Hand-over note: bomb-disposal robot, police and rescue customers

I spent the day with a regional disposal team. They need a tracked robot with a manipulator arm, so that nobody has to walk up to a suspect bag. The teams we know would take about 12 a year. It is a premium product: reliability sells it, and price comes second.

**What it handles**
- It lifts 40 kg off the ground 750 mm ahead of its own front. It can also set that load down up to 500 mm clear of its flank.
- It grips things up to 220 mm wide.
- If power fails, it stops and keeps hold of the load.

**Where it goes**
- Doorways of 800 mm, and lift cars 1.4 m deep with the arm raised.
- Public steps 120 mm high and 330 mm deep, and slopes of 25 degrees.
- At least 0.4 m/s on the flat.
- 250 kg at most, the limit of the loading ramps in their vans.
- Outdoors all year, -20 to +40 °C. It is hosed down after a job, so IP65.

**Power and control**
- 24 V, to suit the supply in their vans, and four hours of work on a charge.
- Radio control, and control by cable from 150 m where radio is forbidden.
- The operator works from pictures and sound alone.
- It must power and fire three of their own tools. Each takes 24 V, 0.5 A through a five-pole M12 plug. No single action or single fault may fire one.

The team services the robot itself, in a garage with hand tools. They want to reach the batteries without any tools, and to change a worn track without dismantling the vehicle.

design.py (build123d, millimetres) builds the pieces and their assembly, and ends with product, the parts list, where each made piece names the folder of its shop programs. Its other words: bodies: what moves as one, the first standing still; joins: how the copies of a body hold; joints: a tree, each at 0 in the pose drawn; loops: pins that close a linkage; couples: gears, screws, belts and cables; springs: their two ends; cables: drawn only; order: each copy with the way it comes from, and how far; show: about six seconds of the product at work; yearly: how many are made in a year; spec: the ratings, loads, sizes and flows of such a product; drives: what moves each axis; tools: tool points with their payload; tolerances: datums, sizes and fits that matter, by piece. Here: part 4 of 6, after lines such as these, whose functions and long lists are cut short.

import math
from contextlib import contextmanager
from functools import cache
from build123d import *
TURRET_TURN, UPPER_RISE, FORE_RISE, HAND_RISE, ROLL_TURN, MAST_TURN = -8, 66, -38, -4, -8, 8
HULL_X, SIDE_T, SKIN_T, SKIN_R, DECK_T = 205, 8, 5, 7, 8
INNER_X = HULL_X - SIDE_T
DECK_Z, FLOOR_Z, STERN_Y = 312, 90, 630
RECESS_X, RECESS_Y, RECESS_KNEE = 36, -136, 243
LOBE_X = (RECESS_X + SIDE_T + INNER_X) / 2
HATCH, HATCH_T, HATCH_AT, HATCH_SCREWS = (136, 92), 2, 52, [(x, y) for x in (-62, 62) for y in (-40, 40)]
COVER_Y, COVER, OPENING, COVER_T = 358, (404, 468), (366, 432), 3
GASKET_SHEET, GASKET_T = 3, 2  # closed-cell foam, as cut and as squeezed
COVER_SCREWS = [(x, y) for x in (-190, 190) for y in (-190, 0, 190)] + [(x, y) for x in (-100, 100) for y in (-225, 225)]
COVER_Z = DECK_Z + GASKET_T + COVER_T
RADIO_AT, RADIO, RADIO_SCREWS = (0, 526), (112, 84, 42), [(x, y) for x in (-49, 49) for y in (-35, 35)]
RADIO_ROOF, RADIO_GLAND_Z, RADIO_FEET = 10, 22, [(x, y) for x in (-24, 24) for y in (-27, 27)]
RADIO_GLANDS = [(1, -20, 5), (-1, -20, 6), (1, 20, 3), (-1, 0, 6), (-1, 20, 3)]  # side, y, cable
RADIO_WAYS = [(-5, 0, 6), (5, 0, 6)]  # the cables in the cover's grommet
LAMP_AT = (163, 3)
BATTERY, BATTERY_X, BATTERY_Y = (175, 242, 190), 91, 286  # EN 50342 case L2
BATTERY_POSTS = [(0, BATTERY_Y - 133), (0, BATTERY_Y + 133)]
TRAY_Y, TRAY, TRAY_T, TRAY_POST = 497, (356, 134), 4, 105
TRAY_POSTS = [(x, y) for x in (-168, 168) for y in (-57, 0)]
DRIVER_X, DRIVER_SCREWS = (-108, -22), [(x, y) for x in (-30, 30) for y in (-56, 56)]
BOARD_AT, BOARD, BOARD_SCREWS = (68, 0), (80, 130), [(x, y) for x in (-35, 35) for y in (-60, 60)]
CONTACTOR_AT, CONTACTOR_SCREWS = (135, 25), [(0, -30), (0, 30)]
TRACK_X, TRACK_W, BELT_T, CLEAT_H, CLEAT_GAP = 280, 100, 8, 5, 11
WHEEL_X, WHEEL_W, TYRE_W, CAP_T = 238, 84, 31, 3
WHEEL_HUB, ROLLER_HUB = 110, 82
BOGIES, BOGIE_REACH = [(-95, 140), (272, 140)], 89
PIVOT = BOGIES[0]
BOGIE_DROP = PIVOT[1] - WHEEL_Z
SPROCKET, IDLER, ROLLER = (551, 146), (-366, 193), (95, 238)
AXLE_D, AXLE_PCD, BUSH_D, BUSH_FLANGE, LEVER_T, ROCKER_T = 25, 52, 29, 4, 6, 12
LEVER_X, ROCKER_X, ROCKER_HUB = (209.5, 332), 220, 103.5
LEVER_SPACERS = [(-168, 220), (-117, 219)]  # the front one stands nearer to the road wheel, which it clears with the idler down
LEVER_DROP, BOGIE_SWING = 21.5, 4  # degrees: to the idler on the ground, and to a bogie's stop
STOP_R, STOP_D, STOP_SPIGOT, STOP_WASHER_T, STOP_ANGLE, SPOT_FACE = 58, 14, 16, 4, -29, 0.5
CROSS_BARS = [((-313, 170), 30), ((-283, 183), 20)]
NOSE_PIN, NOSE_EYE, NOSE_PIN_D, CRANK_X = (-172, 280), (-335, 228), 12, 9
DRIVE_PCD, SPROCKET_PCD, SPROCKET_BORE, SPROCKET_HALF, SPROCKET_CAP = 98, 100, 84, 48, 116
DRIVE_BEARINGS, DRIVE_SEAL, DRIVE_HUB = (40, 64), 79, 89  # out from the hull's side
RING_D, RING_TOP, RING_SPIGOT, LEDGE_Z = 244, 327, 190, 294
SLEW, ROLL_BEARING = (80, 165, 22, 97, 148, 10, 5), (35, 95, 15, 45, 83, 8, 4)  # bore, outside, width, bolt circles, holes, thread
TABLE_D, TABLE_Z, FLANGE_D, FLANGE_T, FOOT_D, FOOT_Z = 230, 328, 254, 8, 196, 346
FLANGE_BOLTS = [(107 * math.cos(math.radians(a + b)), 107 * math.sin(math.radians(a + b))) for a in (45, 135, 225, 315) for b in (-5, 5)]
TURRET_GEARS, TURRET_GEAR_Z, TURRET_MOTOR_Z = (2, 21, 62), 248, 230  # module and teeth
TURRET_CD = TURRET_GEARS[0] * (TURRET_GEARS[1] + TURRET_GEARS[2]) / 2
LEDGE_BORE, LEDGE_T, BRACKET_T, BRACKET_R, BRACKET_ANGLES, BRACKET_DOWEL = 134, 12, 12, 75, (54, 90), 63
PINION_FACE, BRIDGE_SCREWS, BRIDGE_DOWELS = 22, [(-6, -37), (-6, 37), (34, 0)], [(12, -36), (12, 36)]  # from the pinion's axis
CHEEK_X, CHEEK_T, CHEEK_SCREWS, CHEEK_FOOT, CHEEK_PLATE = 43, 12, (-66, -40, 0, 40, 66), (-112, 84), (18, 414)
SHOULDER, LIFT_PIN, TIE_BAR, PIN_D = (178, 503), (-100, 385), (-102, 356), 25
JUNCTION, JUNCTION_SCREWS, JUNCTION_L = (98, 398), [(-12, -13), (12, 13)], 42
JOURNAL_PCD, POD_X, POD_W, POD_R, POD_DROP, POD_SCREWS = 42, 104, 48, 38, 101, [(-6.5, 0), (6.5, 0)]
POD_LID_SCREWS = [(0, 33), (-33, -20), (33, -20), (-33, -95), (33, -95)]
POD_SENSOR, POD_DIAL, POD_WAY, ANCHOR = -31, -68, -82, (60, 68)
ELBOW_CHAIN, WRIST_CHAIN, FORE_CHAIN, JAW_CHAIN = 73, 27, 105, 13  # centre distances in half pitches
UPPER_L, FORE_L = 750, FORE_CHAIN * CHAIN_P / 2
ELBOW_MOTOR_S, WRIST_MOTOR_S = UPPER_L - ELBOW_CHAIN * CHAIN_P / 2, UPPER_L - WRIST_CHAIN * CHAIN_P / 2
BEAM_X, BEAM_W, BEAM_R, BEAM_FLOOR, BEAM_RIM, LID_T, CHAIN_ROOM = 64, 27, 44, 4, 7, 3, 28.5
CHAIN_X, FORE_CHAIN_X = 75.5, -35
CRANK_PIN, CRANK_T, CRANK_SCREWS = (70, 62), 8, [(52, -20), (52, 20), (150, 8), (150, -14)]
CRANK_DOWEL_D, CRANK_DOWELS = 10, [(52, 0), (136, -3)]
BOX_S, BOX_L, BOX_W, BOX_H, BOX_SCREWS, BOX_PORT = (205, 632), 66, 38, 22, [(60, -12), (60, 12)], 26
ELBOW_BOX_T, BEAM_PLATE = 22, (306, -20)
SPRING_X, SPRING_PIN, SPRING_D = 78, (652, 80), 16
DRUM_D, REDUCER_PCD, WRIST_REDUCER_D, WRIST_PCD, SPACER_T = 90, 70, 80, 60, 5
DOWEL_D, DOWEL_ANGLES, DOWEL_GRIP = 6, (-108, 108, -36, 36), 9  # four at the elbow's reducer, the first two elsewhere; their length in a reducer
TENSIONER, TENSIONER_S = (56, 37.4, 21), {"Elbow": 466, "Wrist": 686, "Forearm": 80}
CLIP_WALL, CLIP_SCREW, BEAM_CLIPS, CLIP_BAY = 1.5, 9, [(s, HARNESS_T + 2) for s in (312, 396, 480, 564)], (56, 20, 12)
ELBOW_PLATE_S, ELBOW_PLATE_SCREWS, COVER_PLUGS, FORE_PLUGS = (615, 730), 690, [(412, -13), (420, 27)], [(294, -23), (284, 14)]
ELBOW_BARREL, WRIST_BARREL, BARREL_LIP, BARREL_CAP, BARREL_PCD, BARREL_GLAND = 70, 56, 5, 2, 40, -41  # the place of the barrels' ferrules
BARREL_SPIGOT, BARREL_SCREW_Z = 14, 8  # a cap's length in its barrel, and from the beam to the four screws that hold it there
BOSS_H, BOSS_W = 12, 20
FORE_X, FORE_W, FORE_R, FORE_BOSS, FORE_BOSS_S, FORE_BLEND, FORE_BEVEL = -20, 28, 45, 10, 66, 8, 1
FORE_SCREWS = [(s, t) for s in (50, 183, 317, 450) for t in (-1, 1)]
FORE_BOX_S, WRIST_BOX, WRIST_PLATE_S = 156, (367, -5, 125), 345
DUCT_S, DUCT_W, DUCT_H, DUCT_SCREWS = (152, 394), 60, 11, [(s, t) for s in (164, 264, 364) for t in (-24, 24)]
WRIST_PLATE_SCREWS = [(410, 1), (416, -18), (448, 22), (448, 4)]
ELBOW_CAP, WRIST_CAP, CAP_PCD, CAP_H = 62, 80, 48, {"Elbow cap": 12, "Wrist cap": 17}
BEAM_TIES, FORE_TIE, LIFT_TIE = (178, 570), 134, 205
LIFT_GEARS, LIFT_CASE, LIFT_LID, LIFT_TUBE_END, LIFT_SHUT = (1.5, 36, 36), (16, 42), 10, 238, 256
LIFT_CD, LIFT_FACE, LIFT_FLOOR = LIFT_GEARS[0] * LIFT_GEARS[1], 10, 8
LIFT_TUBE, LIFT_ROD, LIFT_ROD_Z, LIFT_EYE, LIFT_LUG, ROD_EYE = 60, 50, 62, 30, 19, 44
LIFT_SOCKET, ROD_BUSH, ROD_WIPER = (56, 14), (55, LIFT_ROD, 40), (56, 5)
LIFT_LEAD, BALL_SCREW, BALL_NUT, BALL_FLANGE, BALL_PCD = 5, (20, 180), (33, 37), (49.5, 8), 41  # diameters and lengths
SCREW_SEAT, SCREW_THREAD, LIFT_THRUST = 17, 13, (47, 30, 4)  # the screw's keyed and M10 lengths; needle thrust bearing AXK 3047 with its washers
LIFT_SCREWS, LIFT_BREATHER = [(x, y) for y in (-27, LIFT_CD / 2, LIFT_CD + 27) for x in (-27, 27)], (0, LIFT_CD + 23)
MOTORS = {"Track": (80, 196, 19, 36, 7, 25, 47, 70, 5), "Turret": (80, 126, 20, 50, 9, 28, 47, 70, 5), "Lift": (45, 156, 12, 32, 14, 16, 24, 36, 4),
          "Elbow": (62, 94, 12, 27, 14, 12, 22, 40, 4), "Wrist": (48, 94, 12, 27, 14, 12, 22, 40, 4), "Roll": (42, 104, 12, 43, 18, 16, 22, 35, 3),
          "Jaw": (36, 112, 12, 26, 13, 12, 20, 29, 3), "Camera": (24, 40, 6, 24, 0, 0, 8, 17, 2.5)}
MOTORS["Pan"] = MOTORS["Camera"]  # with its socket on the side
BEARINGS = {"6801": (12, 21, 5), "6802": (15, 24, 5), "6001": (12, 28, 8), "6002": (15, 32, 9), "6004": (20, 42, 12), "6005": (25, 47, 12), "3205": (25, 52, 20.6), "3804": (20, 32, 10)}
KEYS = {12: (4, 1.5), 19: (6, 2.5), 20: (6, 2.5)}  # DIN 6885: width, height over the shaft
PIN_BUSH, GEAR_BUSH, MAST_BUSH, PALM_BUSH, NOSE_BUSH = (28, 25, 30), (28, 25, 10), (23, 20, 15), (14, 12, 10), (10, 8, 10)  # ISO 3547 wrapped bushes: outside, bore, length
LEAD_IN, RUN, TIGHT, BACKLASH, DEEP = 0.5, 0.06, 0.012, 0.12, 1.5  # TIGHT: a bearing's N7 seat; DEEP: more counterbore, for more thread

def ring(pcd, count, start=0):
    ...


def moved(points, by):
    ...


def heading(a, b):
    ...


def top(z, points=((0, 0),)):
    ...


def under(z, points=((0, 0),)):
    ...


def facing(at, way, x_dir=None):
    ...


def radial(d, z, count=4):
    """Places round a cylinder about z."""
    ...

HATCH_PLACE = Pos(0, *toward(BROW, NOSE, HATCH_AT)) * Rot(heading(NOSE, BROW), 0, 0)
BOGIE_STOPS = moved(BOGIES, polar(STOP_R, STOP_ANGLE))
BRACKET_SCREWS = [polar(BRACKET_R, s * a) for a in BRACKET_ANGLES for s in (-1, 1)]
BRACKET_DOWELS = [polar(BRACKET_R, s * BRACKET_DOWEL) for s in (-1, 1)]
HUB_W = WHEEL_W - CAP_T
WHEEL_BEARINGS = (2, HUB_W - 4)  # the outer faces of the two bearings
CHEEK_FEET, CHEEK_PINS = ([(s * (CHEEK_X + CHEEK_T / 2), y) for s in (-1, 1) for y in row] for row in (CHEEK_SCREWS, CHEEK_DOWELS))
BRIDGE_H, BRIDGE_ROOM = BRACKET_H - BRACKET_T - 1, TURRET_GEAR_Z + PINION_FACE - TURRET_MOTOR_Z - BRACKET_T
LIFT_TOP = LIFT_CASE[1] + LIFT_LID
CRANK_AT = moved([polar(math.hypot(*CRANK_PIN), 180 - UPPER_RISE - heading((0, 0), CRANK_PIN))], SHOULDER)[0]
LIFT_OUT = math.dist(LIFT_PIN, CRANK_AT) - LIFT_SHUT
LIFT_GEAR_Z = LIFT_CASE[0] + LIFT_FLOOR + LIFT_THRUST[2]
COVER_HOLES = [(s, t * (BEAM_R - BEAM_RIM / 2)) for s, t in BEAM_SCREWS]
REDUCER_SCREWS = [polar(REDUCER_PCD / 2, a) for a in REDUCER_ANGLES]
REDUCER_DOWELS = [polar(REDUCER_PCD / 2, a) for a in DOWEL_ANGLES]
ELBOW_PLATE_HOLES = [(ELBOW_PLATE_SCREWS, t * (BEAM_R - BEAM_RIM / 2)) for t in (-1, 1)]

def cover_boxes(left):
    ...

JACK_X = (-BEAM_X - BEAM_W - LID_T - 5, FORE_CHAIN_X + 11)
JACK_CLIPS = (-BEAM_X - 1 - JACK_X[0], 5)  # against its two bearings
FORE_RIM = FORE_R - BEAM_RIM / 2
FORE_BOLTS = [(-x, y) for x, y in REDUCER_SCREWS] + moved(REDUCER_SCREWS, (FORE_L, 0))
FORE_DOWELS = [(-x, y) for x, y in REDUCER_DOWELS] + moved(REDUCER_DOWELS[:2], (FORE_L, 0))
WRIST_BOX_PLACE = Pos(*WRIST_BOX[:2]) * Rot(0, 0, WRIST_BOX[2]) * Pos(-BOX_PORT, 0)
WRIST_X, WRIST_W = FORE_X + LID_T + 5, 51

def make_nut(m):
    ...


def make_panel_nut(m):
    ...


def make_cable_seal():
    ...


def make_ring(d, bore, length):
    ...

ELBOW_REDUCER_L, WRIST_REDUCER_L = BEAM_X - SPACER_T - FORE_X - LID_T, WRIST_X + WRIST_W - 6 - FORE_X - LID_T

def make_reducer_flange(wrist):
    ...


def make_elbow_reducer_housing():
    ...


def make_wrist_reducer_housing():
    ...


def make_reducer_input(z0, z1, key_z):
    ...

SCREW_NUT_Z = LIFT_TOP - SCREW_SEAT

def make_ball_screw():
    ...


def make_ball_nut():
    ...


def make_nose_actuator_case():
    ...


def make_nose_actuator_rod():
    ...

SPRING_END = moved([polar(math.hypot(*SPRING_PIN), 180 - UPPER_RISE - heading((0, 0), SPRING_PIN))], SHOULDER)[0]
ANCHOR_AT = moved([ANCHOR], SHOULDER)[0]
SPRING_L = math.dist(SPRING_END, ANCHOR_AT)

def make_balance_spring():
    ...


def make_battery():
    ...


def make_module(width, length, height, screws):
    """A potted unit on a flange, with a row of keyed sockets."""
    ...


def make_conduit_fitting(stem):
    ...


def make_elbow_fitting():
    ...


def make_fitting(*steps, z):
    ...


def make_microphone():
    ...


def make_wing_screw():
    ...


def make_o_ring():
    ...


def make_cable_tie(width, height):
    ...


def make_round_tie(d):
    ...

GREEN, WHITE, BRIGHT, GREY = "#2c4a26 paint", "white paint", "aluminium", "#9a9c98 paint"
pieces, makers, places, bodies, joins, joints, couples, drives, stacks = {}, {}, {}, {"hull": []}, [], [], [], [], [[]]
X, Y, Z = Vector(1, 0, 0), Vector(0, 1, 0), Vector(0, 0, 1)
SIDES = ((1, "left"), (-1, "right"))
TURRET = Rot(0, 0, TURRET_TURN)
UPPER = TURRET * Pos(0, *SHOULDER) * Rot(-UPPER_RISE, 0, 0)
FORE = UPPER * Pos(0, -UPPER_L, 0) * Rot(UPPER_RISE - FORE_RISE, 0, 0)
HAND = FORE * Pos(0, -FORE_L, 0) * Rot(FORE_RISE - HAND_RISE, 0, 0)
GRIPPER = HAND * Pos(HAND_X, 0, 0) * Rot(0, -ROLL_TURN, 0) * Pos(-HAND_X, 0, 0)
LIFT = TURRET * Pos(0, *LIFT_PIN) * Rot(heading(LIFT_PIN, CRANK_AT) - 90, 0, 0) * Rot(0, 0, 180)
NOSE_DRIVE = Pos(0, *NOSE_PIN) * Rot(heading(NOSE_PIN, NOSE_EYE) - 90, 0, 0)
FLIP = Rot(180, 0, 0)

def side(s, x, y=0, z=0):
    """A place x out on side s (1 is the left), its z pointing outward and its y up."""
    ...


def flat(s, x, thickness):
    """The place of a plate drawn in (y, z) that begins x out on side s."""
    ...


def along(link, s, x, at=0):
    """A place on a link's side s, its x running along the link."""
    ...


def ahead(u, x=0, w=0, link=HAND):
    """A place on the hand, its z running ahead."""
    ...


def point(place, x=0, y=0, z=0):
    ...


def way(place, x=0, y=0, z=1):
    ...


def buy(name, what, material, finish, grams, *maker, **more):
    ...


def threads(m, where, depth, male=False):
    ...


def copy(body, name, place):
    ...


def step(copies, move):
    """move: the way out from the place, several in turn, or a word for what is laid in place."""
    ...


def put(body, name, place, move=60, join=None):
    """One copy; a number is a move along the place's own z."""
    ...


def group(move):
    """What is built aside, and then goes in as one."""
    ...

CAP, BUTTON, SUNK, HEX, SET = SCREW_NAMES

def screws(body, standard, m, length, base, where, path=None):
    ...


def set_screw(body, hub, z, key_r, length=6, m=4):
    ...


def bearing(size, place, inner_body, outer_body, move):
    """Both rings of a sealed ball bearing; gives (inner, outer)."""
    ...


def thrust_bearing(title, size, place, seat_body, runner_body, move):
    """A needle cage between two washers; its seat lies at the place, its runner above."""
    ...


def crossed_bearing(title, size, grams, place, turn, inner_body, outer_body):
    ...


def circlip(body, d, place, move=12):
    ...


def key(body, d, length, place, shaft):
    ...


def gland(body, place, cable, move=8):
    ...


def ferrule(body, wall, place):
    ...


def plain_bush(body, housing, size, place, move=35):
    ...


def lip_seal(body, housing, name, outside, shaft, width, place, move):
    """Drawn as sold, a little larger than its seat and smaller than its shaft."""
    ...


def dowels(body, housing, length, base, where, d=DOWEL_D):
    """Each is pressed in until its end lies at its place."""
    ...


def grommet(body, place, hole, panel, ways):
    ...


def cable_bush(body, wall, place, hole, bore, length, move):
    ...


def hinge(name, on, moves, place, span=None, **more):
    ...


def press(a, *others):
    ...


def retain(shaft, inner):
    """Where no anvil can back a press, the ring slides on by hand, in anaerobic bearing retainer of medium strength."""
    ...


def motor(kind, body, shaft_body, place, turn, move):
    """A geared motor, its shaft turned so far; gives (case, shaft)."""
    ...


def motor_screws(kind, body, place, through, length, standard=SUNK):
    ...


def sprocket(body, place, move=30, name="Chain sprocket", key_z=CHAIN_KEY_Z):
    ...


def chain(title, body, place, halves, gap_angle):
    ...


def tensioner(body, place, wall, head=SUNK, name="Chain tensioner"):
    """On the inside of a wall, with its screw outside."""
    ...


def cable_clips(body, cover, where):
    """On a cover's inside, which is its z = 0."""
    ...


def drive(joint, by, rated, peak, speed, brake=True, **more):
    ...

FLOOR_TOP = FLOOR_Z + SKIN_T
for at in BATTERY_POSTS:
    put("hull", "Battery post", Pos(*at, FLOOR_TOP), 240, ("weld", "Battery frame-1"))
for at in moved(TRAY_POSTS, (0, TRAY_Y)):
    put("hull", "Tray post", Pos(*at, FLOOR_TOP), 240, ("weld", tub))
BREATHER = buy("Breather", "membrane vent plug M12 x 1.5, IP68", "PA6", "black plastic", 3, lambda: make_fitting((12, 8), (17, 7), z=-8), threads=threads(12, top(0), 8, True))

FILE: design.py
# ---- Bogie axles and track drives
for s, word in SIDES:
    for name, at, out in (("Front axle", BOGIES[0], [Y * 400]), ("Rear axle", BOGIES[1], [])):
        put("hull", name, side(s, INNER_X + SPOT_FACE, *at), [-s * X * 165, *out, Z * 260])
        screws("hull", BUTTON, 6, 16, side(s, HULL_X, *at), top(0, ring(AXLE_PCD, 4, 45)))
    for at, out in zip(BOGIE_STOPS, ([Y * 400], [])):
        path = [-s * X * 80, *out, Z * 260]
        put("hull", "Bogie stop", side(s, HULL_X, *at), 30)
        put("hull", "Stop washer", side(s, INNER_X, *at) * FLIP, [Z * 10 - s * X * 3, *path])
        screws("hull", HEX, 10, 16, side(s, INNER_X, *at), under(-STOP_WASHER_T), path)

for s, word in SIDES:
    base, wheel = side(s, HULL_X, *SPROCKET), f"{word} sprocket"
    with group(s * X * 210):
        housing = put("hull", "Drive housing", base)
        with group(-s * X * 115):  # the bearing is pressed up to the shaft's collar first; a thin sleeve round the hub then presses its outer ring home
            shaft = put(wheel, "Drive shaft", base)
            near = bearing("6005", base * Pos(0, 0, DRIVE_BEARINGS[0]), wheel, "hull", 75)
        far = bearing("6005", base * Pos(0, 0, DRIVE_BEARINGS[1]), wheel, "hull", 50)  # pressed on both rings at once, with the shaft's hub and the housing's flange on the anvil
        press(housing, near[1], far[1])
        press(shaft, near[0], far[0])
        circlip(wheel, 25, base * Pos(0, 0, DRIVE_BEARINGS[1] + 12), 40)
        lip_seal("hull", housing, "Shaft seal", 47, 25, 7, base * Pos(0, 0, DRIVE_SEAL), 35)
        by = motor("Track", "hull", wheel, base, 0, -40)
        screws("hull", CAP, 5, 18, base, top(10, ring(MOTORS["Track"][7], 4, 45)))
    screws("hull", CAP, 6, 18, base, top(10, ring(DRIVE_PCD, 6)))
    half = lambda out: side(out, out * s * TRACK_X, *SPROCKET) * Rot(0, 0, 180 * (out < 0))
    with group(s * X * 110):
        put(wheel, "Sprocket hub", base * Pos(0, 0, DRIVE_HUB))
        put(wheel, "Outer sprocket", half(s), -s * X * 90)
        put(wheel, "Inner sprocket", half(-s), -s * X * 60)
    put(wheel, "Axle washer", base * Pos(0, 0, DRIVE_HUB + 20), 20)
    screws(wheel, HEX, 8, 14, base, top(DRIVE_HUB + 23))
    put(wheel, "Sprocket cap", base * Pos(0, 0, DRIVE_HUB + 29), 20)
    screws(wheel, SUNK, 6, 70, base, top(DRIVE_HUB + 34, ring(SPROCKET_PCD, 6)))
    drive(hinge(f"{word} track", "hull", wheel, side(1, s * TRACK_X, *SPROCKET)), by, 70, 140, 288)

# ---- Turret drive
base = Pos(TURRET_CD, 0, TURRET_MOTOR_Z)
PINION_TURN = -TURRET_TURN * TURRET_GEARS[2] / TURRET_GEARS[1]
with group([-Z * 3, X * 30, Y * 300, Z * 240]):
    bracket = put("hull", "Motor bracket", Pos(0, 0, TURRET_MOTOR_Z))
    with group(-Z * 55):  # the pinion passes through the pilot's bore
        by = motor("Turret", "hull", "turret pinion", base, PINION_TURN, None)
        hub = base * Pos(0, 0, TURRET_GEAR_Z - 1 - TURRET_MOTOR_Z) * Rot(0, 0, PINION_TURN)
        pinion = put("turret pinion", "Turret pinion", hub, 50)
        set_screw("turret pinion", hub, -5, 10 + KEYS[20][1], 5)
    motor_screws("Turret", "hull", base, BRACKET_T, 20)
    foot = base * Pos(0, 0, BRACKET_T)
    dowels("hull", bracket, 20, foot, top(-10, BRIDGE_DOWELS))
    with group(Z * 45):
        bridge = put("hull", "Pinion bridge", foot)
        inner, outer = bearing("3804", foot * Pos(0, 0, BRIDGE_ROOM), "turret pinion", "hull", -40)
    press(bridge, outer)
    retain(by[1], inner)
    screws("hull", CAP, 6, 40, foot, top(BRIDGE_H - 6.5 - 2 * DEEP, BRIDGE_SCREWS))
dowels("hull", bracket, 24, Pos(), top(LEDGE_Z - 24.5, BRACKET_DOWELS))
screws("hull", SUNK, 5, 25, Pos(), top(LEDGE_Z, BRACKET_SCREWS))
with group(Z * 80):
    crossed_bearing("Turret bearing", SLEW, (1121, 1479), Pos(0, 0, LEDGE_Z), TURRET_TURN, "turret", "hull")
    gear = put("turret", "Turret gear", TURRET * Pos(0, 0, TURRET_GEAR_Z), -12)
    screws("turret", CAP, 5, 55, TURRET, under(TURRET_GEAR_Z, ring(SLEW[3], SLEW[5])))
screws("hull", CAP, 5, 25, Pos(), top(LEDGE_Z + SLEW[2] - 5.5, ring(SLEW[4], SLEW[5])))
with group(Z * 30):
    put("turret", "Turret table", TURRET * Pos(0, 0, TABLE_Z))
    put("turret", buy("Turret seal", "O-ring 226 x 3", "rubber NBR", "black rubber", 6, make_o_ring), TURRET * Pos(0, 0, TABLE_Z - 5), 20)
screws("turret", CAP, 5, 16, TURRET, top(TABLE_Z - 5.5, ring(SLEW[3], SLEW[5])))
drive(hinge("turret", "hull", "turret", Pos(0, 0, LEDGE_Z), (-180 - TURRET_TURN, 180 - TURRET_TURN)), by, 190, 290, 14)
couples.append({"follows": hinge("turret motor", "hull", "turret pinion", base), "drive": "turret", "ratio": -TURRET_GEARS[2] / TURRET_GEARS[1], "between": [pinion, gear]})


# ---- Lever frames, bogies and wheels
def wheel_on(axle, carrier, body, base, kind, cap):
    """A twin-tyred wheel on two bearings."""
    size, hub_d = {"Wheel": ("6004", WHEEL_HUB), "Roller": ("6002", ROLLER_HUB)}[kind]
    bore, _, width = BEARINGS[size]
    with group(way(base) * 110):
        hub = put(body, f"{kind} hub", base)
        for z, move in ((0, -40), (WHEEL_W - TYRE_W, 40)):
            put(body, f"{kind} tyre", base * Pos(0, 0, z), move, ("glue", hub))
        for z, move in ((WHEEL_BEARINGS[0], -20), (WHEEL_BEARINGS[1] - width, 25)):
            inner, outer = bearing(size, base * Pos(0, 0, z), carrier, body, move)
            press(hub, outer)
            press(axle, inner)
    circlip(carrier, bore, base * Pos(0, 0, WHEEL_BEARINGS[1]), 25)
    put(body, cap, base * Pos(0, 0, HUB_W), 25)
    screws(body, SUNK, 3, 10, base, top(WHEEL_W, ring(0.62 * hub_d, 3, 20)))
    hinge(body, carrier, body, Pos(base.position) * side(1, 0))


def bolt_through(s, standard, m, length, x, points, outward):
    screws("levers", standard, m, length, Pos(), [side(s, x, *p) * (Pos() if outward else FLIP) for p in points])


LEVER_IN = LEVER_X[0] + LEVER_T


def inner_lever(s):
    """With its spacers; gives the axles of idler and roller."""
    with group(s * X * 150):
        lever = put("levers", "Inner lever", flat(s, LEVER_X[0], LEVER_T))
        put("levers", "Pivot bush", side(s, LEVER_X[0], *PIVOT) * FLIP, 12, ("press", lever))
        for at in LEVER_SPACERS:
            put("levers", "Lever spacer", side(s, LEVER_IN, *at), 10)
        made = [put("levers", name, side(s, LEVER_IN, *at), 10) for name, at in (("Idler axle", IDLER), ("Roller axle", ROLLER))]
        bolt_through(s, BUTTON, 6, 16, LEVER_X[0], [ROLLER, *LEVER_SPACERS], False)
        put("levers", "Idler washer", side(s, LEVER_X[0], *IDLER) * FLIP, 10)
        bolt_through(s, HEX, 10, 25, LEVER_X[0] - 5, [IDLER], False)
    return made


axles = {1: inner_lever(1)}
with group([-X * LEVER_T, -Z * 130]):
    cranks = [put("levers", "Lever crank", flat(1, CRANK_X, LEVER_T))]
    bars = [put("levers", name, side(1, -LEVER_X[0], *at), 240, ("weld", cranks[0])) for name, (at, _) in zip(("Front cross bar", "Rear cross bar"), CROSS_BARS)]
    put("levers", "Lever crank", flat(-1, CRANK_X, LEVER_T), -X * 220, ("weld", *bars))
    for s, _ in SIDES:
        put("levers", "Cross bar end", flat(s, LEVER_X[0] - LEVER_T, LEVER_T), s * X * 15, ("weld", *bars))
axles[-1] = inner_lever(-1)
for s, word in SIDES:
    for at, _ in CROSS_BARS:
        put("levers", "Axle washer", side(s, LEVER_IN, *at), 10)
    bolt_through(s, HEX, 8, 20, LEVER_IN + 3, [at for at, _ in CROSS_BARS], True)
    put("hull", "Bogie spacer", side(s, HULL_X, *BOGIES[1]), 130)
    for at, end in zip(BOGIES, ("front", "rear")):
        bogie, base = f"{word} {end} bogie", side(s, ROCKER_X, *at)
        spots = [base * Pos(k * BOGIE_REACH, -BOGIE_DROP) for k in (-1, 1)]
        with group(s * X * 130):
            rocker = put(bogie, "Rocker", base)
            hub = put(bogie, "Rocker hub", base, 20, ("weld", rocker))
            stubs = [put(bogie, "Wheel axle", spot, 20, ("weld", rocker)) for spot in spots]
            for place in (base * FLIP, base * Pos(0, 0, ROCKER_HUB)):
                put(bogie, "Pivot bush", place, 12, ("press", hub))
        hinge(bogie, "hull", bogie, side(1, s * ROCKER_X, *at), (-BOGIE_SWING, BOGIE_SWING), holds_by="load")
        for k, (stub, spot) in enumerate(zip(stubs, spots), 1):
            wheel_on(stub, bogie, f"{word} {end} wheel {k}", spot * Pos(0, 0, WHEEL_X - ROCKER_X), "Wheel", "Wheel cap")
    wheel_on(axles[s][0], "levers", f"{word} idler", side(s, WHEEL_X, *IDLER), "Wheel", "Idler cap")
    wheel_on(axles[s][1], "levers", f"{word} roller", side(s, WHEEL_X, *ROLLER), "Roller", "Roller cap")
    with group(s * X * 30):
        lever = put("levers", "Outer lever", flat(s, LEVER_X[1], LEVER_T))
        put("levers", "Pivot bush", side(s, LEVER_X[1], *PIVOT) * FLIP, 12, ("press", lever))
    bolt_through(s, HEX, 6, 16, LEVER_X[1] + LEVER_T, [ROLLER, *LEVER_SPACERS], True)
    put("levers", "Idler washer", side(s, LEVER_X[1] + LEVER_T, *IDLER), 10)
    bolt_through(s, HEX, 10, 25, LEVER_X[1] + LEVER_T + 5, [IDLER], True)
    for at, x in zip(BOGIES, (LEVER_X[1] + LEVER_T + 0.5, ROCKER_X + ROCKER_HUB + BUSH_FLANGE + 0.5)):
        put("hull", "Axle washer", side(s, x, *at), 10)
        screws("hull", HEX, 8, 16, side(s, x + 3, *at), top(0))

# ---- Nose actuator
# With the idlers down it pushes 3.3 kN on a lever of 157 mm: 380 N m for the tracks' tension and stretch, and 140 N m for 40 kg at full reach
NOSE_UNIT = "electric linear actuator 24 V 40 W, 5000 N, 3 mm/s, stroke 60, self-locking, with end switches"
by = [copy("nose actuator", buy("Nose actuator", NOSE_UNIT, "aluminium", GREY, 1500, make_nose_actuator_case), NOSE_DRIVE), copy("nose rod", buy("Nose actuator rod", NOSE_UNIT, "stainless steel", "chrome", 260, make_nose_actuator_rod), NOSE_DRIVE)]
step(by, Z * 110)
put("hull", "Nose pin", side(1, RECESS_X + SIDE_T, *NOSE_PIN), [X * 116, way(HATCH_PLACE) * 70])
circlip("hull", 12, side(-1, RECESS_X + SIDE_T + 0.2, *NOSE_PIN), [-X * 60, way(HATCH_PLACE) * 70])
put("levers", "Crank pin", side(1, CRANK_X + LEVER_T, *NOSE_EYE), 45, ("press", "Lever crank-1", "Lever crank-2"))
circlip("levers", 12, side(-1, CRANK_X + LEVER_T + 0.2, *NOSE_EYE))
drive(hinge("levers", "hull", "levers", side(1, 0, *PIVOT), (0, LEVER_DROP)), by, 780, 940, 1.1)  # the end switch stops it with the idlers on the ground; its brake is the self-locking screw
hinge("nose swing", "hull", "nose actuator", side(1, 0, *NOSE_PIN), (0, 25))
joints.append({"name": "nose stroke", "type": "slide", "on": "nose actuator", "moves": "nose rod", "at": point(NOSE_DRIVE), "axis": list(way(NOSE_DRIVE)), "range": [0, 60]})
loops = [{"between": ["nose rod", "levers"], "at": [0, *NOSE_EYE], "axis": [1, 0, 0]}]

# ---- Electrics in the hull
TRAY_Z = FLOOR_TOP + TRAY_POST
base = Pos(0, TRAY_Y, TRAY_Z + TRAY_T)
with group(Z * 130):
    put("hull", "Tray", Pos(0, TRAY_Y, TRAY_Z))
    for x, name, what in zip(DRIVER_X, ("Track driver", "Arm driver"), ("two-axis motor driver 24 V 2 x 40 A, CAN, with brake outputs", "nine-axis motor driver 24 V, 20 A an axis and 40 A in all, CAN, with brake outputs and encoder inputs")):
        put("hull", buy(name, what, "aluminium", "black paint", 650, make_module, 76, 124, 42, DRIVER_SCREWS), base * Pos(x, 0), 20)
        screws("hull", CAP, 4, 8, base * Pos(x, 0), top(3, DRIVER_SCREWS))
    put("hull", buy("Contactor", "DC contactor 100 A, coil 24 V 6 W, with 80 A main fuse, 15 A charging fuse and 5 A control fuse", "PBT-GF30", "black plastic", 420, make_module, 42, 72, 58, CONTACTOR_SCREWS), base * Pos(*CONTACTOR_AT), 20)
    screws("hull", CAP, 4, 8, base * Pos(*CONTACTOR_AT), top(3, CONTACTOR_SCREWS))
    for at in moved(BOARD_SCREWS, BOARD_AT):
        put("hull", buy("Board spacer", "spacer sleeve 3.2 x 6 x 6", "PA6", "black plastic", 0.2, make_ring, 6, 3.2, 6), base * Pos(*at), 10)
    put("hull", "Control board", base * Pos(*BOARD_AT, 6), 20)
    screws("hull", CAP, 3, 12, base * Pos(*BOARD_AT), top(7.6, BOARD_SCREWS))
screws("hull", CAP, 6, 16, base, top(0, TRAY_POSTS))
for s, _ in SIDES:  # they are charged in place, and lift out with the turret slewed to one side
    put("hull", buy("Battery", "sealed lead-acid battery 12 V 60 Ah, case L2, with central degassing", "PP", "black plastic", 19000, make_battery), Pos(s * BATTERY_X, BATTERY_Y, FLOOR_TOP) * Rot(0, 0, 90 - 90 * s), 230)
put("hull", "Battery bar", Pos(0, BATTERY_Y, FLOOR_TOP + BATTERY[2]), 40)
WING_SCREW = buy("Wing screw", "wing screw DIN 316 M5 x 16", "stainless steel", "stainless steel", 7, make_wing_screw, threads=threads(5, top(0), 16, True))
step([copy("hull", WING_SCREW, place) for place in top(FLOOR_TOP + BATTERY[2] + SKIN_T, BATTERY_POSTS)], Z * 20)

# ---- Covers
put("hull", buy("Power lamp", "LED pilot lamp 24 V red, M12", "brass", "red plastic", 14, lambda: make_fitting((12, 14), (16, 3), (12, 10), z=-14), threads=threads(12, top(0), 14, True)), Pos(*LAMP_AT, DECK_Z), 20)
for s, _ in SIDES:
    base = Pos(s * LOBE_X, 0, 0) * HATCH_PLACE
    put("hull", "Hatch gasket", base, 10)
    with group(way(base) * 50):
        hatch = put("hull", "Button hatch" if s > 0 else "Hatch", base * Pos(0, 0, GASKET_T))
        if s > 0:
            put("hull", buy("Stop button", "latching stop button 16 mm, 1 NC, 24 V 3 A", "PA6", "black plastic", 18, lambda: make_fitting((14, 16), (16, 12), (21, 2), (11, 8), z=-28), threads=threads(16, top(0), 12, True)), base * Pos(0, 0, GASKET_T + HATCH_T), 35)
            put("hull", buy("Button nut", "panel nut M16 x 1", "brass", "nickel", 4, make_panel_nut, 16, threads=threads(16, top(4), 4)), base * Pos(0, 0, GASKET_T - 4), -30)
        else:
            put("hull", "Rating plate", base * Pos(0, -16, GASKET_T + HATCH_T), 5, ("glue", hatch))
    screws("hull", BUTTON, 3, 10, base, top(GASKET_T + HATCH_T, HATCH_SCREWS))
put("hull", "Cover gasket", Pos(0, COVER_Y, DECK_Z), 30)
with group(Z * 40):
    cover = put("hull", "Deck cover", Pos(0, COVER_Y, DECK_Z + GASKET_T))
    grommet("hull", Pos(*RADIO_AT, DECK_Z + GASKET_T), 24, COVER_T, RADIO_WAYS)
    base = Pos(*RADIO_AT, COVER_Z)
    with group(Z * 20):
        put("hull", "Radio box", base)
        roof = base * Pos(0, 0, RADIO[2] - RADIO_ROOF) * FLIP
        put("hull", buy("Radio", "radio data, audio and video modem 12 V 6 W with video switch", "aluminium", "black paint", 220, make_module, 64, 66, 16, RADIO_FEET), roof, 45)
        screws("hull", CAP, 4, 8, roof, top(3, RADIO_FEET))
        for s, y, d in RADIO_GLANDS:
            gland("hull", base * side(s, RADIO[0] / 2, y, RADIO_GLAND_Z), d)
    screws("hull", CAP, 4, 12, base, under(-COVER_T, RADIO_SCREWS))
step([copy("hull", buy("Sealing washer", "bonded sealing washer M5", "steel", "zinc steel", 0.4, make_ring, 10, 5.1, 1), Pos(x, COVER_Y + y, COVER_Z)) for x, y in COVER_SCREWS], Z * 5)
step([copy("hull", WING_SCREW, Pos(x, COVER_Y + y, COVER_Z + 1) * Rot(0, 0, 90)) for x, y in COVER_SCREWS], Z * 20)

# ---- Turret head
with group(Z * 20):
    flange = put("turret", "Turret flange", TURRET * Pos(0, 0, TABLE_Z))
    put("turret", buy("Cable seal", "multiple cable sealing insert 50 mm", "rubber EPDM", "black rubber", 22, make_cable_seal), TURRET * Pos(0, 0, FOOT_Z - 11), 20, ("press", flange))
    dowels("turret", flange, 20, TURRET, top(FOOT_Z - 10, CHEEK_PINS))
    for s, _ in SIDES:
        with group(Z * 20):
            cheek = put("turret", "Cheek", TURRET * flat(s, CHEEK_X, CHEEK_T))
            if s < 0:
                put("turret", "Data plate", TURRET * side(s, CHEEK_X + CHEEK_T, *CHEEK_PLATE), 5, ("glue", cheek))
            base = TURRET * side(s, CHEEK_X, *SHOULDER)
            put("turret", "Shoulder journal", base, -65)
            screws("turret", SUNK, 5, 16, base, under(-6, ring(JOURNAL_PCD, 4)))
    screws("turret", CAP, 6, 25, TURRET, under(TABLE_Z + 6.5, CHEEK_FEET))
screws("turret", HEX, 6, 16, TURRET, top(TABLE_Z + FLANGE_T, FLANGE_BOLTS))
put("turret", "Tie bar", TURRET * side(1, -CHEEK_X, *TIE_BAR), way(TURRET, 0, -1, 0) * 40)
for s, _ in SIDES:
    screws("turret", BUTTON, 5, 20, TURRET * side(s, CHEEK_X + CHEEK_T, *TIE_BAR), top(0))
    base = TURRET * side(s, CHEEK_X + CHEEK_T, *JUNCTION)
    put("turret", "Junction box", base, 10)
    screws("turret", CAP, 4, 45, base, top(JUNCTION_L - 4.5, JUNCTION_SCREWS))
    put("turret", buy("Elbow fitting", "conduit elbow M12 x 1.5", "brass", "nickel", 45, make_elbow_fitting, threads=threads(12, top(0), 6, True)), base * Pos(0, 0, JUNCTION_L), 10)
    put("turret", "Inner shoulder sleeve", TURRET * side(s, CHEEK_X + CHEEK_T, *SHOULDER), 60)

# ---- Shoulder actuator
ROD = LIFT * Pos(0, 0, LIFT_ROD_Z + LIFT_OUT)
SCREW_UNIT = "ball screw 20 x 5 with flanged nut, 30 kN static, ends machined to order"
with group(way(LIFT, 0, 1, 0) * 120):
    lid = LIFT * Pos(0, 0, LIFT_TOP) * Rot(0, 180, 0)
    made = put("lift", "Lift lid", lid)
    plain_bush("lift", made, GEAR_BUSH, lid, -30)
    tube = put("lift", "Lift tube", LIFT * Pos(0, 0, LIFT_TOP), 20, ("press", made))
    plain_bush("lift", tube, ROD_BUSH, LIFT * Pos(0, 0, LIFT_TUBE_END - ROD_WIPER[1] - ROD_BUSH[2]), 50)
    with group(way(LIFT) * 230):
        spindle = copy("lift screw", buy("Ball screw", SCREW_UNIT, "bearing steel", "ground steel", 420, make_ball_screw, threads=threads(10, top(SCREW_NUT_Z), SCREW_THREAD, True)), LIFT)
        nut = copy("lift rod", buy("Ball nut", SCREW_UNIT, "bearing steel", "ground steel", 240, make_ball_nut), ROD)
        step([spindle, nut], None)
        plain_bush("lift rod", put("lift rod", "Lift rod", ROD, 70), PIN_BUSH, ROD * side(1, -PIN_BUSH[2] / 2, 0, LIFT_SHUT - LIFT_ROD_Z), 45)
        screws("lift rod", CAP, 4, 12, ROD, under(4.5 - BALL_FLANGE[1], ring(BALL_PCD, 6)))
    lip_seal("lift", tube, "Rod wiper", ROD_WIPER[0], LIFT_ROD, ROD_WIPER[1], LIFT * Pos(0, 0, LIFT_TUBE_END - ROD_WIPER[1]), 170)
    thrust_bearing("Thrust bearing", LIFT_THRUST, lid * Pos(0, 0, LIFT_LID), "lift", "lift screw", 25)
    gears = [put("lift screw", "Screw gear", LIFT * Pos(0, 0, LIFT_GEAR_Z), -35)]
    put("lift screw", buy("Lock nut M10", "ISO7040 M10", None, None, None, make_nut, 10), LIFT * Pos(0, 0, SCREW_NUT_Z) * FLIP, 15)
    by = motor("Lift", "lift", "lift pinion", lid * Pos(0, LIFT_CD), 175, [-way(lid) * 50, way(LIFT, 0, 1, 0) * 30])
    motor_screws("Lift", "lift", lid * Pos(0, LIFT_CD), LIFT_LID, 18)
    hub = LIFT * Pos(0, LIFT_CD, LIFT_GEAR_Z) * Rot(0, 0, 5)
    gears.append(put("lift pinion", "Lift gear", hub, -25))
    set_screw("lift pinion", hub, -4, 6 + KEYS[12][1])
    thrust_bearing("Thrust bearing", LIFT_THRUST, LIFT * Pos(0, 0, LIFT_GEAR_Z - LIFT_THRUST[2]), "lift", "lift screw", -10)
    with group(way(LIFT) * -30):
        plain_bush("lift", put("lift", "Lift case", LIFT), PIN_BUSH, LIFT * side(1, -PIN_BUSH[2] / 2))
        put("lift", BREATHER, LIFT * under(LIFT_CASE[0], [LIFT_BREATHER])[0], 12)
    screws("lift", CAP, 5, 30, lid, under(5.5 - LIFT_SOCKET[1], LIFT_SCREWS[:4]))
    screws("lift", CAP, 5, 16, lid, under(5.5, LIFT_SCREWS[4:]))
    put("lift", buy("Lift tie", "cable tie 4.8 x 300", "PA6", "white plastic", 2, make_round_tie, LIFT_TUBE), LIFT * Pos(0, 0, LIFT_TIE) * Rot(0, 0, 180), "tied", ("tie", tube))


def cross_pin(body, pin, sleeve, place, half, inner):
    """A pin between two plates, with a sleeve each side of the eye, and a washer and screw at each end."""
    for s, _ in SIDES:
        put(body, sleeve, place * side(s, inner + 0.1), way(TURRET, 0, -1, 1) * 50 if pin == "Lift pin" else way(LIFT) * 60)
    put(body, pin, place * side(1, -half - 0.1), -2 * half - 10)
    for s, _ in SIDES:
        put(body, "Pin washer", place * side(s, half + 0.1), 10)
        screws(body, BUTTON, 6, 12, place * side(s, half + 2.1), top(0))


cross_pin("turret", "Lift pin", "Lift sleeve", TURRET * Pos(0, *LIFT_PIN), CHEEK_X + CHEEK_T, LIFT_EYE / 2)

# ---- Upper arm and forearm
ARM_X = way(TURRET, 1, 0, 0)
BEAM_OUT = BEAM_X + BEAM_W
ELBOW_IN = along(UPPER, 1, FORE_X + LID_T, UPPER_L)
JACK = along(UPPER, -1, -JACK_X[0], UPPER_L) * Rot(0, 0, 180) * FLIP
JACK_TURN = -(UPPER_RISE + 180 - FORE_RISE)
WRIST_IN = along(FORE, 1, FORE_X + LID_T, FORE_L)
FOREARM = along(FORE, -1, -FORE_X)


def beam(s):
    """A beam with its shoulder bearing and crank."""
    base = along(UPPER, s, BEAM_X)
    made = put("upper arm", "Left beam" if s > 0 else "Right beam", base)
    inner, outer = bearing("3205", base * Pos(0, 0, BEAM_W - BEARINGS["3205"][2]), "turret", "upper arm", 25)
    press(made, outer)
    press(inner, f"Shoulder journal-{1 if s > 0 else 2}")
    dowels("upper arm", made, 24, base, under(24.5 - CRANK_T, [(x, -s * t) for x, t in CRANK_DOWELS]), CRANK_DOWEL_D)
    put("upper arm", "Shoulder crank", along(UPPER, -1, BEAM_X - CRANK_T if s < 0 else -BEAM_X), -s * ARM_X * 10)
    screws("upper arm", CAP, 8, 25, base, top(BEAM_W - 8.5 - DEEP, [(x, -s * t) for x, t in CRANK_SCREWS]))
    tensioner("upper arm", base * Pos(TENSIONER_S["Elbow" if s > 0 else "Wrist"], 0, BEAM_FLOOR), BEAM_FLOOR, name="Elbow tensioner" if s > 0 else "Chain tensioner")
    return made

def barrel(s, kind, at):
    """A motor in its tube, built aside; the shaft points to side s."""
    base = along(UPPER, s, BEAM_X, at)
    tube = base * FLIP * Rot(0, 0, -90 * s)
    made = put("upper arm", f"{kind} barrel", tube)
    pair = motor(kind, "upper arm", f"{kind.lower()} pinion", base * Pos(0, 0, -BARREL_LIP), 0, -150)
    put("upper arm", f"{kind} barrel cap", base * Pos(0, 0, -2 * BEAM_X), -25)
    for place in radial(ELBOW_BARREL if s > 0 else WRIST_BARREL, 2 * BEAM_X - BARREL_SCREW_Z):
        screws("upper arm", SUNK, 4, 12, tube, [place])
    outward = tube * facing((0, 0, BEAM_X - BARREL_GLAND), Y, -Z)
    if s > 0:
        made = put("upper arm", "Barrel boss", outward, 10, ("glue", made))
    ferrule("upper arm", made, outward * Pos(0, 0, ELBOW_BARREL / 2 + BOSS_H if s > 0 else WRIST_BARREL / 2))
    return pair


def barrel_screws(s, driven, idle):
    screws("upper arm", SUNK, 4, 16, along(UPPER, s, BEAM_X, driven), top(BEAM_FLOOR, ring(MOTORS["Elbow"][7], 4, 45)))
    screws("upper arm", SUNK, 4, 12, along(UPPER, s, BEAM_X, idle), top(BEAM_FLOOR, ring(BARREL_PCD, 4, 45)))


# Both reducers are built to order for slow, short duty, and are rated by their teeth's strength, far above a servo gearhead of their size
ELBOW_UNIT, WRIST_UNIT = "planetary reducer 90 mm, 100 to 1, 450 N m at 2 rpm, dowelled flanges", "planetary reducer 80 mm, 80 to 1, 150 N m at 2.5 rpm, dowelled flange"
FLANGE_THREADS = lambda k: threads(6, under(0, [(k * x, y) for x, y in REDUCER_SCREWS]), 12)
with group(ARM_X * 60):
    left_beam = beam(1)
    put("upper arm", "Data plate", along(UPPER, 1, BEAM_X) * under(0, [BEAM_PLATE])[0], 5, ("glue", left_beam))
    with group(-ARM_X * 35):
        elbow_by = barrel(1, "Elbow", ELBOW_MOTOR_S)
    with group(-ARM_X * 10):
        wrist_by = barrel(-1, "Wrist", WRIST_MOTOR_S)
    barrel_screws(1, ELBOW_MOTOR_S, WRIST_MOTOR_S)
    dowels("upper arm", left_beam, 24, along(UPPER, 1, BEAM_X - SPACER_T - DOWEL_GRIP + 0.5, UPPER_L), under(24, REDUCER_DOWELS))
    put("upper arm", "Elbow spacer", along(UPPER, 1, BEAM_X - SPACER_T, UPPER_L), -20)
    elbow_unit = [copy("upper arm", buy("Elbow reducer", ELBOW_UNIT, "steel", "black paint", 2500, make_elbow_reducer_housing, threads=threads(6, top(ELBOW_REDUCER_L, REDUCER_SCREWS), 12)), ELBOW_IN),
                  copy("forearm", buy("Elbow reducer output", ELBOW_UNIT, "steel", "steel", 600, make_reducer_flange, False, threads=FLANGE_THREADS(-1)), along(FORE, 1, FORE_X + LID_T)),
                  copy("elbow input", buy("Elbow reducer input", ELBOW_UNIT, "steel", "steel", 110, make_reducer_input, 10, BEAM_OUT + 5 - FORE_X, CHAIN_X - 2 - FORE_X - LID_T), ELBOW_IN * Rot(0, 0, 180))]
    step(elbow_unit, -ARM_X * 50)
    screws("upper arm", CAP, 6, 35, along(UPPER, 1, BEAM_OUT - 6.5, UPPER_L), top(0, REDUCER_SCREWS))
    dowels("forearm", elbow_unit[1], 24, FOREARM, top(0.5 - LID_T - DOWEL_GRIP, FORE_DOWELS[:4]))
    elbow_wheels = [sprocket(body, along(UPPER, 1, CHAIN_X, at) * Rot(0, 0, turn)) for body, at, turn in (("elbow pinion", ELBOW_MOTOR_S, 0), ("elbow input", UPPER_L, 180))]
    elbow_chain = chain("Elbow", "upper arm", along(UPPER, 1, CHAIN_X, ELBOW_MOTOR_S), ELBOW_CHAIN, 0)
with group(-ARM_X * 20):
    forearm = put("forearm", "Forearm", FOREARM)
    elbow_bearing = bearing("6005", FOREARM * Pos(0, 0, FORE_W + FORE_BOSS - 12), "upper arm", "forearm", 20)
    press(forearm, elbow_bearing[1])
    with group(ARM_X * 90):
        put("forearm", "Forearm cover", FOREARM)
        tensioner("forearm", FOREARM * Pos(TENSIONER_S["Forearm"], 0), LID_T, BUTTON)
        wrist_unit = [copy("hand", buy("Wrist reducer", WRIST_UNIT, "steel", "black paint", 1000, make_wrist_reducer_housing, threads=threads(5, top(WRIST_REDUCER_L, ring(WRIST_PCD, 6)), 10)), HAND * side(1, FORE_X + LID_T)),
                      copy("forearm", buy("Wrist reducer flange", WRIST_UNIT, "steel", "steel", 550, make_reducer_flange, True, threads=FLANGE_THREADS(1)), WRIST_IN),
                      copy("wrist input", buy("Wrist reducer input", WRIST_UNIT, "steel", "steel", 70, make_reducer_input, -LID_T - FORE_W - BEAM_FLOOR - 5, 38, FORE_CHAIN_X - 2 - FORE_X - LID_T), WRIST_IN * Rot(0, 0, JACK_TURN + 180))]
        step(wrist_unit, ARM_X * 50)
        dowels("forearm", wrist_unit[1], 24, FOREARM, top(0.5 - LID_T - DOWEL_GRIP, FORE_DOWELS[4:]))
        wrist_wheel = sprocket("wrist input", along(FORE, 1, FORE_CHAIN_X, FORE_L) * Rot(0, 0, JACK_TURN + 180), -35)
        with group(-ARM_X * 20):
            jack = put("jack shaft", "Jack shaft", JACK)
            key("jack shaft", 12, 12, JACK * Pos(0, 0, FORE_CHAIN_X - 2 - JACK_X[0]), jack)
            jack_wheel = sprocket("jack shaft", JACK * Pos(0, 0, FORE_CHAIN_X - JACK_X[0]))
        fore_chain = chain("Forearm", "forearm", along(FORE, 1, FORE_CHAIN_X), FORE_CHAIN, JACK_TURN)
    screws("forearm", SUNK, 3, 10, FOREARM, under(-LID_T, [(s, t * FORE_RIM) for s, t in FORE_SCREWS]))
    screws("forearm", CAP, 6, 35, FOREARM, top(FORE_W - 6.5, FORE_BOLTS[6:]))
screws("forearm", CAP, 6, 45, FOREARM, top(FORE_W + FORE_BOSS - 6.5, FORE_BOLTS[:6]))
with group(-ARM_X * 70):
    right_beam = beam(-1)
    put("upper arm", "Elbow plate", along(UPPER, -1, BEAM_X), -10)
    screws("upper arm", SUNK, 3, 10, along(UPPER, -1, BEAM_X), under(-LID_T, ELBOW_PLATE_HOLES))
    base = along(UPPER, -1, BEAM_X, UPPER_L)
    dowels("upper arm", right_beam, 16, base, under(16.5 - SPACER_T, REDUCER_DOWELS[:2]))
    with group(ARM_X * 10):
        journal = put("upper arm", "Elbow journal", base * FLIP)
        inner, outer = bearing("6801", base * FLIP, "jack shaft", "upper arm", -10)
    press(journal, outer)
    retain(journal, elbow_bearing[0])
    retain(jack, inner)
    screws("upper arm", CAP, 5, 25, base, top(BEAM_W - 5.5 - DEEP, REDUCER_SCREWS))
barrel_screws(-1, WRIST_MOTOR_S, ELBOW_MOTOR_S)
circlip("jack shaft", 12, JACK * Pos(0, 0, JACK_CLIPS[0]), -40)
key("jack shaft", 12, 12, JACK * Pos(0, 0, -CHAIN_X - 10 - JACK_X[0]), jack)
wrist_wheels = [sprocket(body, along(UPPER, -1, CHAIN_X, at) * Rot(0, 0, turn), 35) for body, at, turn in (("wrist pinion", WRIST_MOTOR_S, 0), ("jack shaft", UPPER_L, 180))]
circlip("jack shaft", 12, JACK * Pos(0, 0, JACK_CLIPS[1]), -12)
wrist_chain = chain("Wrist", "upper arm", along(UPPER, -1, CHAIN_X, WRIST_MOTOR_S), WRIST_CHAIN, 0)
cross_pin("upper arm", "Rod pin", "Rod sleeve", TURRET * Pos(0, *CRANK_AT), BEAM_X, ROD_EYE / 2)


FITTING = buy("Conduit fitting", "conduit fitting M12 x 1.5 for 9 mm braided hose", "brass", "nickel", 12, make_conduit_fitting, 12, threads=threads(12, top(0), 6, True))
SOCKET = buy("Tool socket", "circular connector M12, 5 poles, with cap", "brass", "nickel", 45, lambda: make_fitting((12, 8), (20, 22), (12, 4), (13, 20), z=-8), threads=threads(12, top(0), 8, True))
BLANK = buy("Blanking plug", "blanking plug M12 x 1.5, IP68", "brass", "nickel", 8, lambda: make_fitting((12, 6), (15, 4), z=-6), threads=threads(12, top(0), 6, True))


def conduit_box(body, place, fitting=FITTING):
    with group(way(place) * 10):
        put(body, "Conduit box", place)
        put(body, fitting, place * facing((0, 0, BOX_H / 2 - 1), (-1, 0, 0)), 8)
    screws(body, BUTTON, 3, 6, place, top(3, BOX_SCREWS))


def bearing_cap(body, name, place, shaft_body, shaft):
    with group(way(place) * 15):
        made = put(body, name, place)
        inner, outer = bearing("6801", place, shaft_body, body, -10)
    press(made, outer)
    retain(shaft, inner)
    screws(body, BUTTON, 3, 8, place, top(5, ring(CAP_PCD, 4, 45)))
    if name in CAP_H:
        screws(body, CAP, 5, 6, place, top(CAP_H[name]))
    return made


springs = []
for s, word in SIDES:
    base = along(UPPER, s, BEAM_OUT)
    with group(way(base) * 20):
        cover = put("upper arm", "Left beam cover" if s > 0 else "Beam cover", base)
        if s > 0:
            cable_clips("upper arm", base * FLIP, [(at, -t) for at, t in BEAM_CLIPS])
        else:
            screws("upper arm", BUTTON, 3, 5, base, top(LID_T, COVER_PLUGS))  # they close the beam's drain and vent
    screws("upper arm", SUNK, 3, 10, base, top(LID_T, COVER_HOLES))
    for at, t in cover_boxes(s > 0):
        conduit_box("upper arm", base * Pos(at, t, LID_T), BLANK if (s, at) == (-1, BOX_S[1]) else FITTING)
    bearing_cap("upper arm", *(("Tilt stub", base * Pos(UPPER_L, 0, LID_T), "elbow input", elbow_unit[2]) if s > 0 else ("Elbow cap", base * Pos(UPPER_L, 0, LID_T), "jack shaft", jack)))
    put("upper arm", buy("Angle magnet", "pole ring 86 x 46 x 5 for an angle sensor", "ferrite", "black plastic", 95, make_ring, 86, 46, 5), base * Pos(0, 0, LID_T), 15, ("glue", cover))
    put("turret", "Outer shoulder sleeve", TURRET * side(s, BEAM_OUT, *SHOULDER), 20)
    put("turret", "Spring arm", TURRET * Pos(0, *SHOULDER) * flat(s, POD_X - 4, 4), s * ARM_X * 10)
    base = TURRET * side(s, POD_X, *SHOULDER)
    with group(s * ARM_X * 15):
        pod = put("turret", "Pod", base)
        cable_bush("turret", pod, base * Pos(0, POD_WAY), 8, 4, 4, -8)
        put("turret", buy("Angle sensor", "magnetic angle sensor head 8 mm, 5 V", "brass", "nickel", 8, lambda: make_fitting((8, 20), z=-4)), base * Pos(0, POD_SENSOR), 60, ("glue", pod))
        put("turret", SOCKET, base * facing((0, -POD_DROP, POD_W / 2), (0, -1, 0)), 12)
    screws("turret", CAP, 5, 20, base, top(4, POD_SCREWS))
    with group(s * ARM_X * 20):
        lid = put("turret", "Pod lid", base * Pos(0, 0, POD_W))
        put("turret", buy("Microphone", "sealed microphone 50 mm, 12 V", "ABS", "#2b2620 plastic", 40, make_microphone), base * Pos(0, POD_DIAL, POD_W + LID_T), 20, ("glue", lid))
    screws("turret", SUNK, 3, 10, base, top(POD_W + LID_T, POD_LID_SCREWS))
    put("turret", "Spring anchor", TURRET * side(s, POD_X - 4, *ANCHOR_AT) * FLIP, way(TURRET, 0, 1, 1) * 30)
    screws("turret", BUTTON, 5, 12, TURRET * side(s, POD_X, *ANCHOR_AT), top(0))
    post = UPPER * Pos(s * SPRING_X, -SPRING_PIN[0], BEAM_R)
    put("upper arm", "Spring post", post, 10)
    screws("upper arm", CAP, 5, 45, post, top(SPRING_PIN[1] - BEAM_R + 4))
    place = TURRET * Pos(s * SPRING_X, *ANCHOR_AT) * Rot(heading(ANCHOR_AT, SPRING_END) - 90, 0, 0)
    made = put("upper arm", buy("Balance spring", "extension spring, wire 2.4, 16 outside, free length 500, 0.85 N/mm", "spring steel", "zinc steel", 245, make_balance_spring), place, "opened")  # stretched and hooked on
    springs.append({"copy": made, "from": ["turret", point(place)], "to": ["upper arm", point(place, z=SPRING_L)]})
put("forearm", "Wrist plate", FOREARM * Pos(0, 0, FORE_W), 20)
screws("forearm", SUNK, 4, 8, FOREARM, top(FORE_W + BEAM_FLOOR, WRIST_PLATE_SCREWS))
screws("forearm", BUTTON, 3, 5, FOREARM, top(FORE_W, FORE_PLUGS))
cable_bush("forearm", "Wrist plate-1", FOREARM * Pos(*WRIST_BOX[:2], FORE_W - BEAM_FLOOR), 16, 12, 2 * BEAM_FLOOR, 12)
bearing_cap("forearm", "Wrist cap", FOREARM * Pos(FORE_L, 0, FORE_W + BEAM_FLOOR), "wrist input", wrist_unit[2])
conduit_box("forearm", FOREARM * Pos(0, 0, FORE_W + BEAM_FLOOR) * WRIST_BOX_PLACE)
DUCT = along(FORE, 1, FORE_X + LID_T)
put("forearm", "Forearm duct", DUCT, 15)
screws("forearm", SUNK, 3, 14, DUCT, top(DUCT_H, DUCT_SCREWS))
conduit_box("forearm", DUCT * Pos(FORE_BOX_S, 0, DUCT_H))
for s in BEAM_TIES:
    put("upper arm", buy("Beam tie", "cable tie 4.8 x 300", "PA6", "white plastic", 2, make_cable_tie, BEAM_W + LID_T, 2 * BEAM_R), UPPER * facing((-BEAM_X - (BEAM_W + LID_T) / 2, -s, 0), Y, X), "tied", ("tie", "Right beam-1"))
put("forearm", buy("Forearm tie", "cable tie 4.8 x 300", "PA6", "white plastic", 2, make_cable_tie, FORE_W + LID_T, 2 * FORE_R), FORE * facing((FORE_X - (FORE_W - LID_T) / 2, -FORE_TIE, 0), Y, X), "tied", ("tie", forearm))

ARM_AXIS = side(-1, 0)  # a positive turn raises the link
# The ball screw gives 16 kN, rated, on a lever that shortens from 93 to 34 mm as the arm rises, where the load needs 8.9 to 12.6 kN.
drive(hinge("shoulder", "turret", "upper arm", UPPER * ARM_AXIS, (-12 - UPPER_RISE, 88 - UPPER_RISE)), by, 930, 1160, 6)
hinge("lift swing", "turret", "lift", TURRET * Pos(0, *LIFT_PIN) * ARM_AXIS, (-12, 8))
joints.append({"name": "lift stroke", "type": "slide", "on": "lift", "moves": "lift rod", "at": point(ROD), "axis": list(way(LIFT)), "range": [round(-LIFT_OUT - 1), 20]})
loops.append({"between": ["lift rod", "upper arm"], "at": point(TURRET, 0, *CRANK_AT), "axis": list(ARM_X)})
couples.append({"follows": hinge("lift screw", "lift", "lift screw", LIFT), "drive": "lift stroke", "ratio": -360 / LIFT_LEAD, "between": [spindle, nut], "unit": True})
couples.append({"follows": hinge("lift motor", "lift", "lift pinion", LIFT * Pos(0, LIFT_CD)), "drive": "lift screw", "ratio": -1, "between": gears[::-1]})
drive(hinge("elbow", "upper arm", "forearm", FORE * ARM_AXIS, (-39, 131)), elbow_by, 450, 600, 12)
couples.append({"follows": hinge("elbow input", "upper arm", "elbow input", FORE * ARM_AXIS), "drive": "elbow", "ratio": 100, "between": [elbow_unit[2], elbow_unit[1]], "unit": True})
couples.append({"follows": hinge("elbow motor", "upper arm", "elbow pinion", UPPER * Pos(0, -ELBOW_MOTOR_S) * ARM_AXIS), "drive": "elbow input", "between": elbow_wheels, "belt": elbow_chain})
drive(hinge("wrist", "forearm", "hand", HAND * ARM_AXIS, (-90 - HAND_RISE + FORE_RISE, 90 - HAND_RISE + FORE_RISE)), wrist_by, 150, 240, 15, **{"with": "elbow"})
couples.append({"follows": hinge("wrist input", "forearm", "wrist input", HAND * ARM_AXIS), "drive": "wrist", "ratio": -80, "between": [wrist_unit[2], wrist_unit[0]], "unit": True})
couples.append({"follows": hinge("jack shaft", "upper arm", "jack shaft", FORE * ARM_AXIS), "drive": "wrist input", "between": [jack_wheel, wrist_wheel], "belt": fore_chain})  # it also follows the elbow
couples.append({"follows": hinge("wrist motor", "upper arm", "wrist pinion", UPPER * Pos(0, -WRIST_MOTOR_S) * ARM_AXIS), "drive": "jack shaft", "between": wrist_wheels, "belt": wrist_chain})

# ---- Hand
AHEAD, HAND_UP, GRIPPER_UP, GRIPPER_X = way(ahead(0)), way(HAND), way(GRIPPER), way(GRIPPER, 1, 0, 0)
put("hand", "Wrist housing", HAND * side(1, WRIST_X), 60)
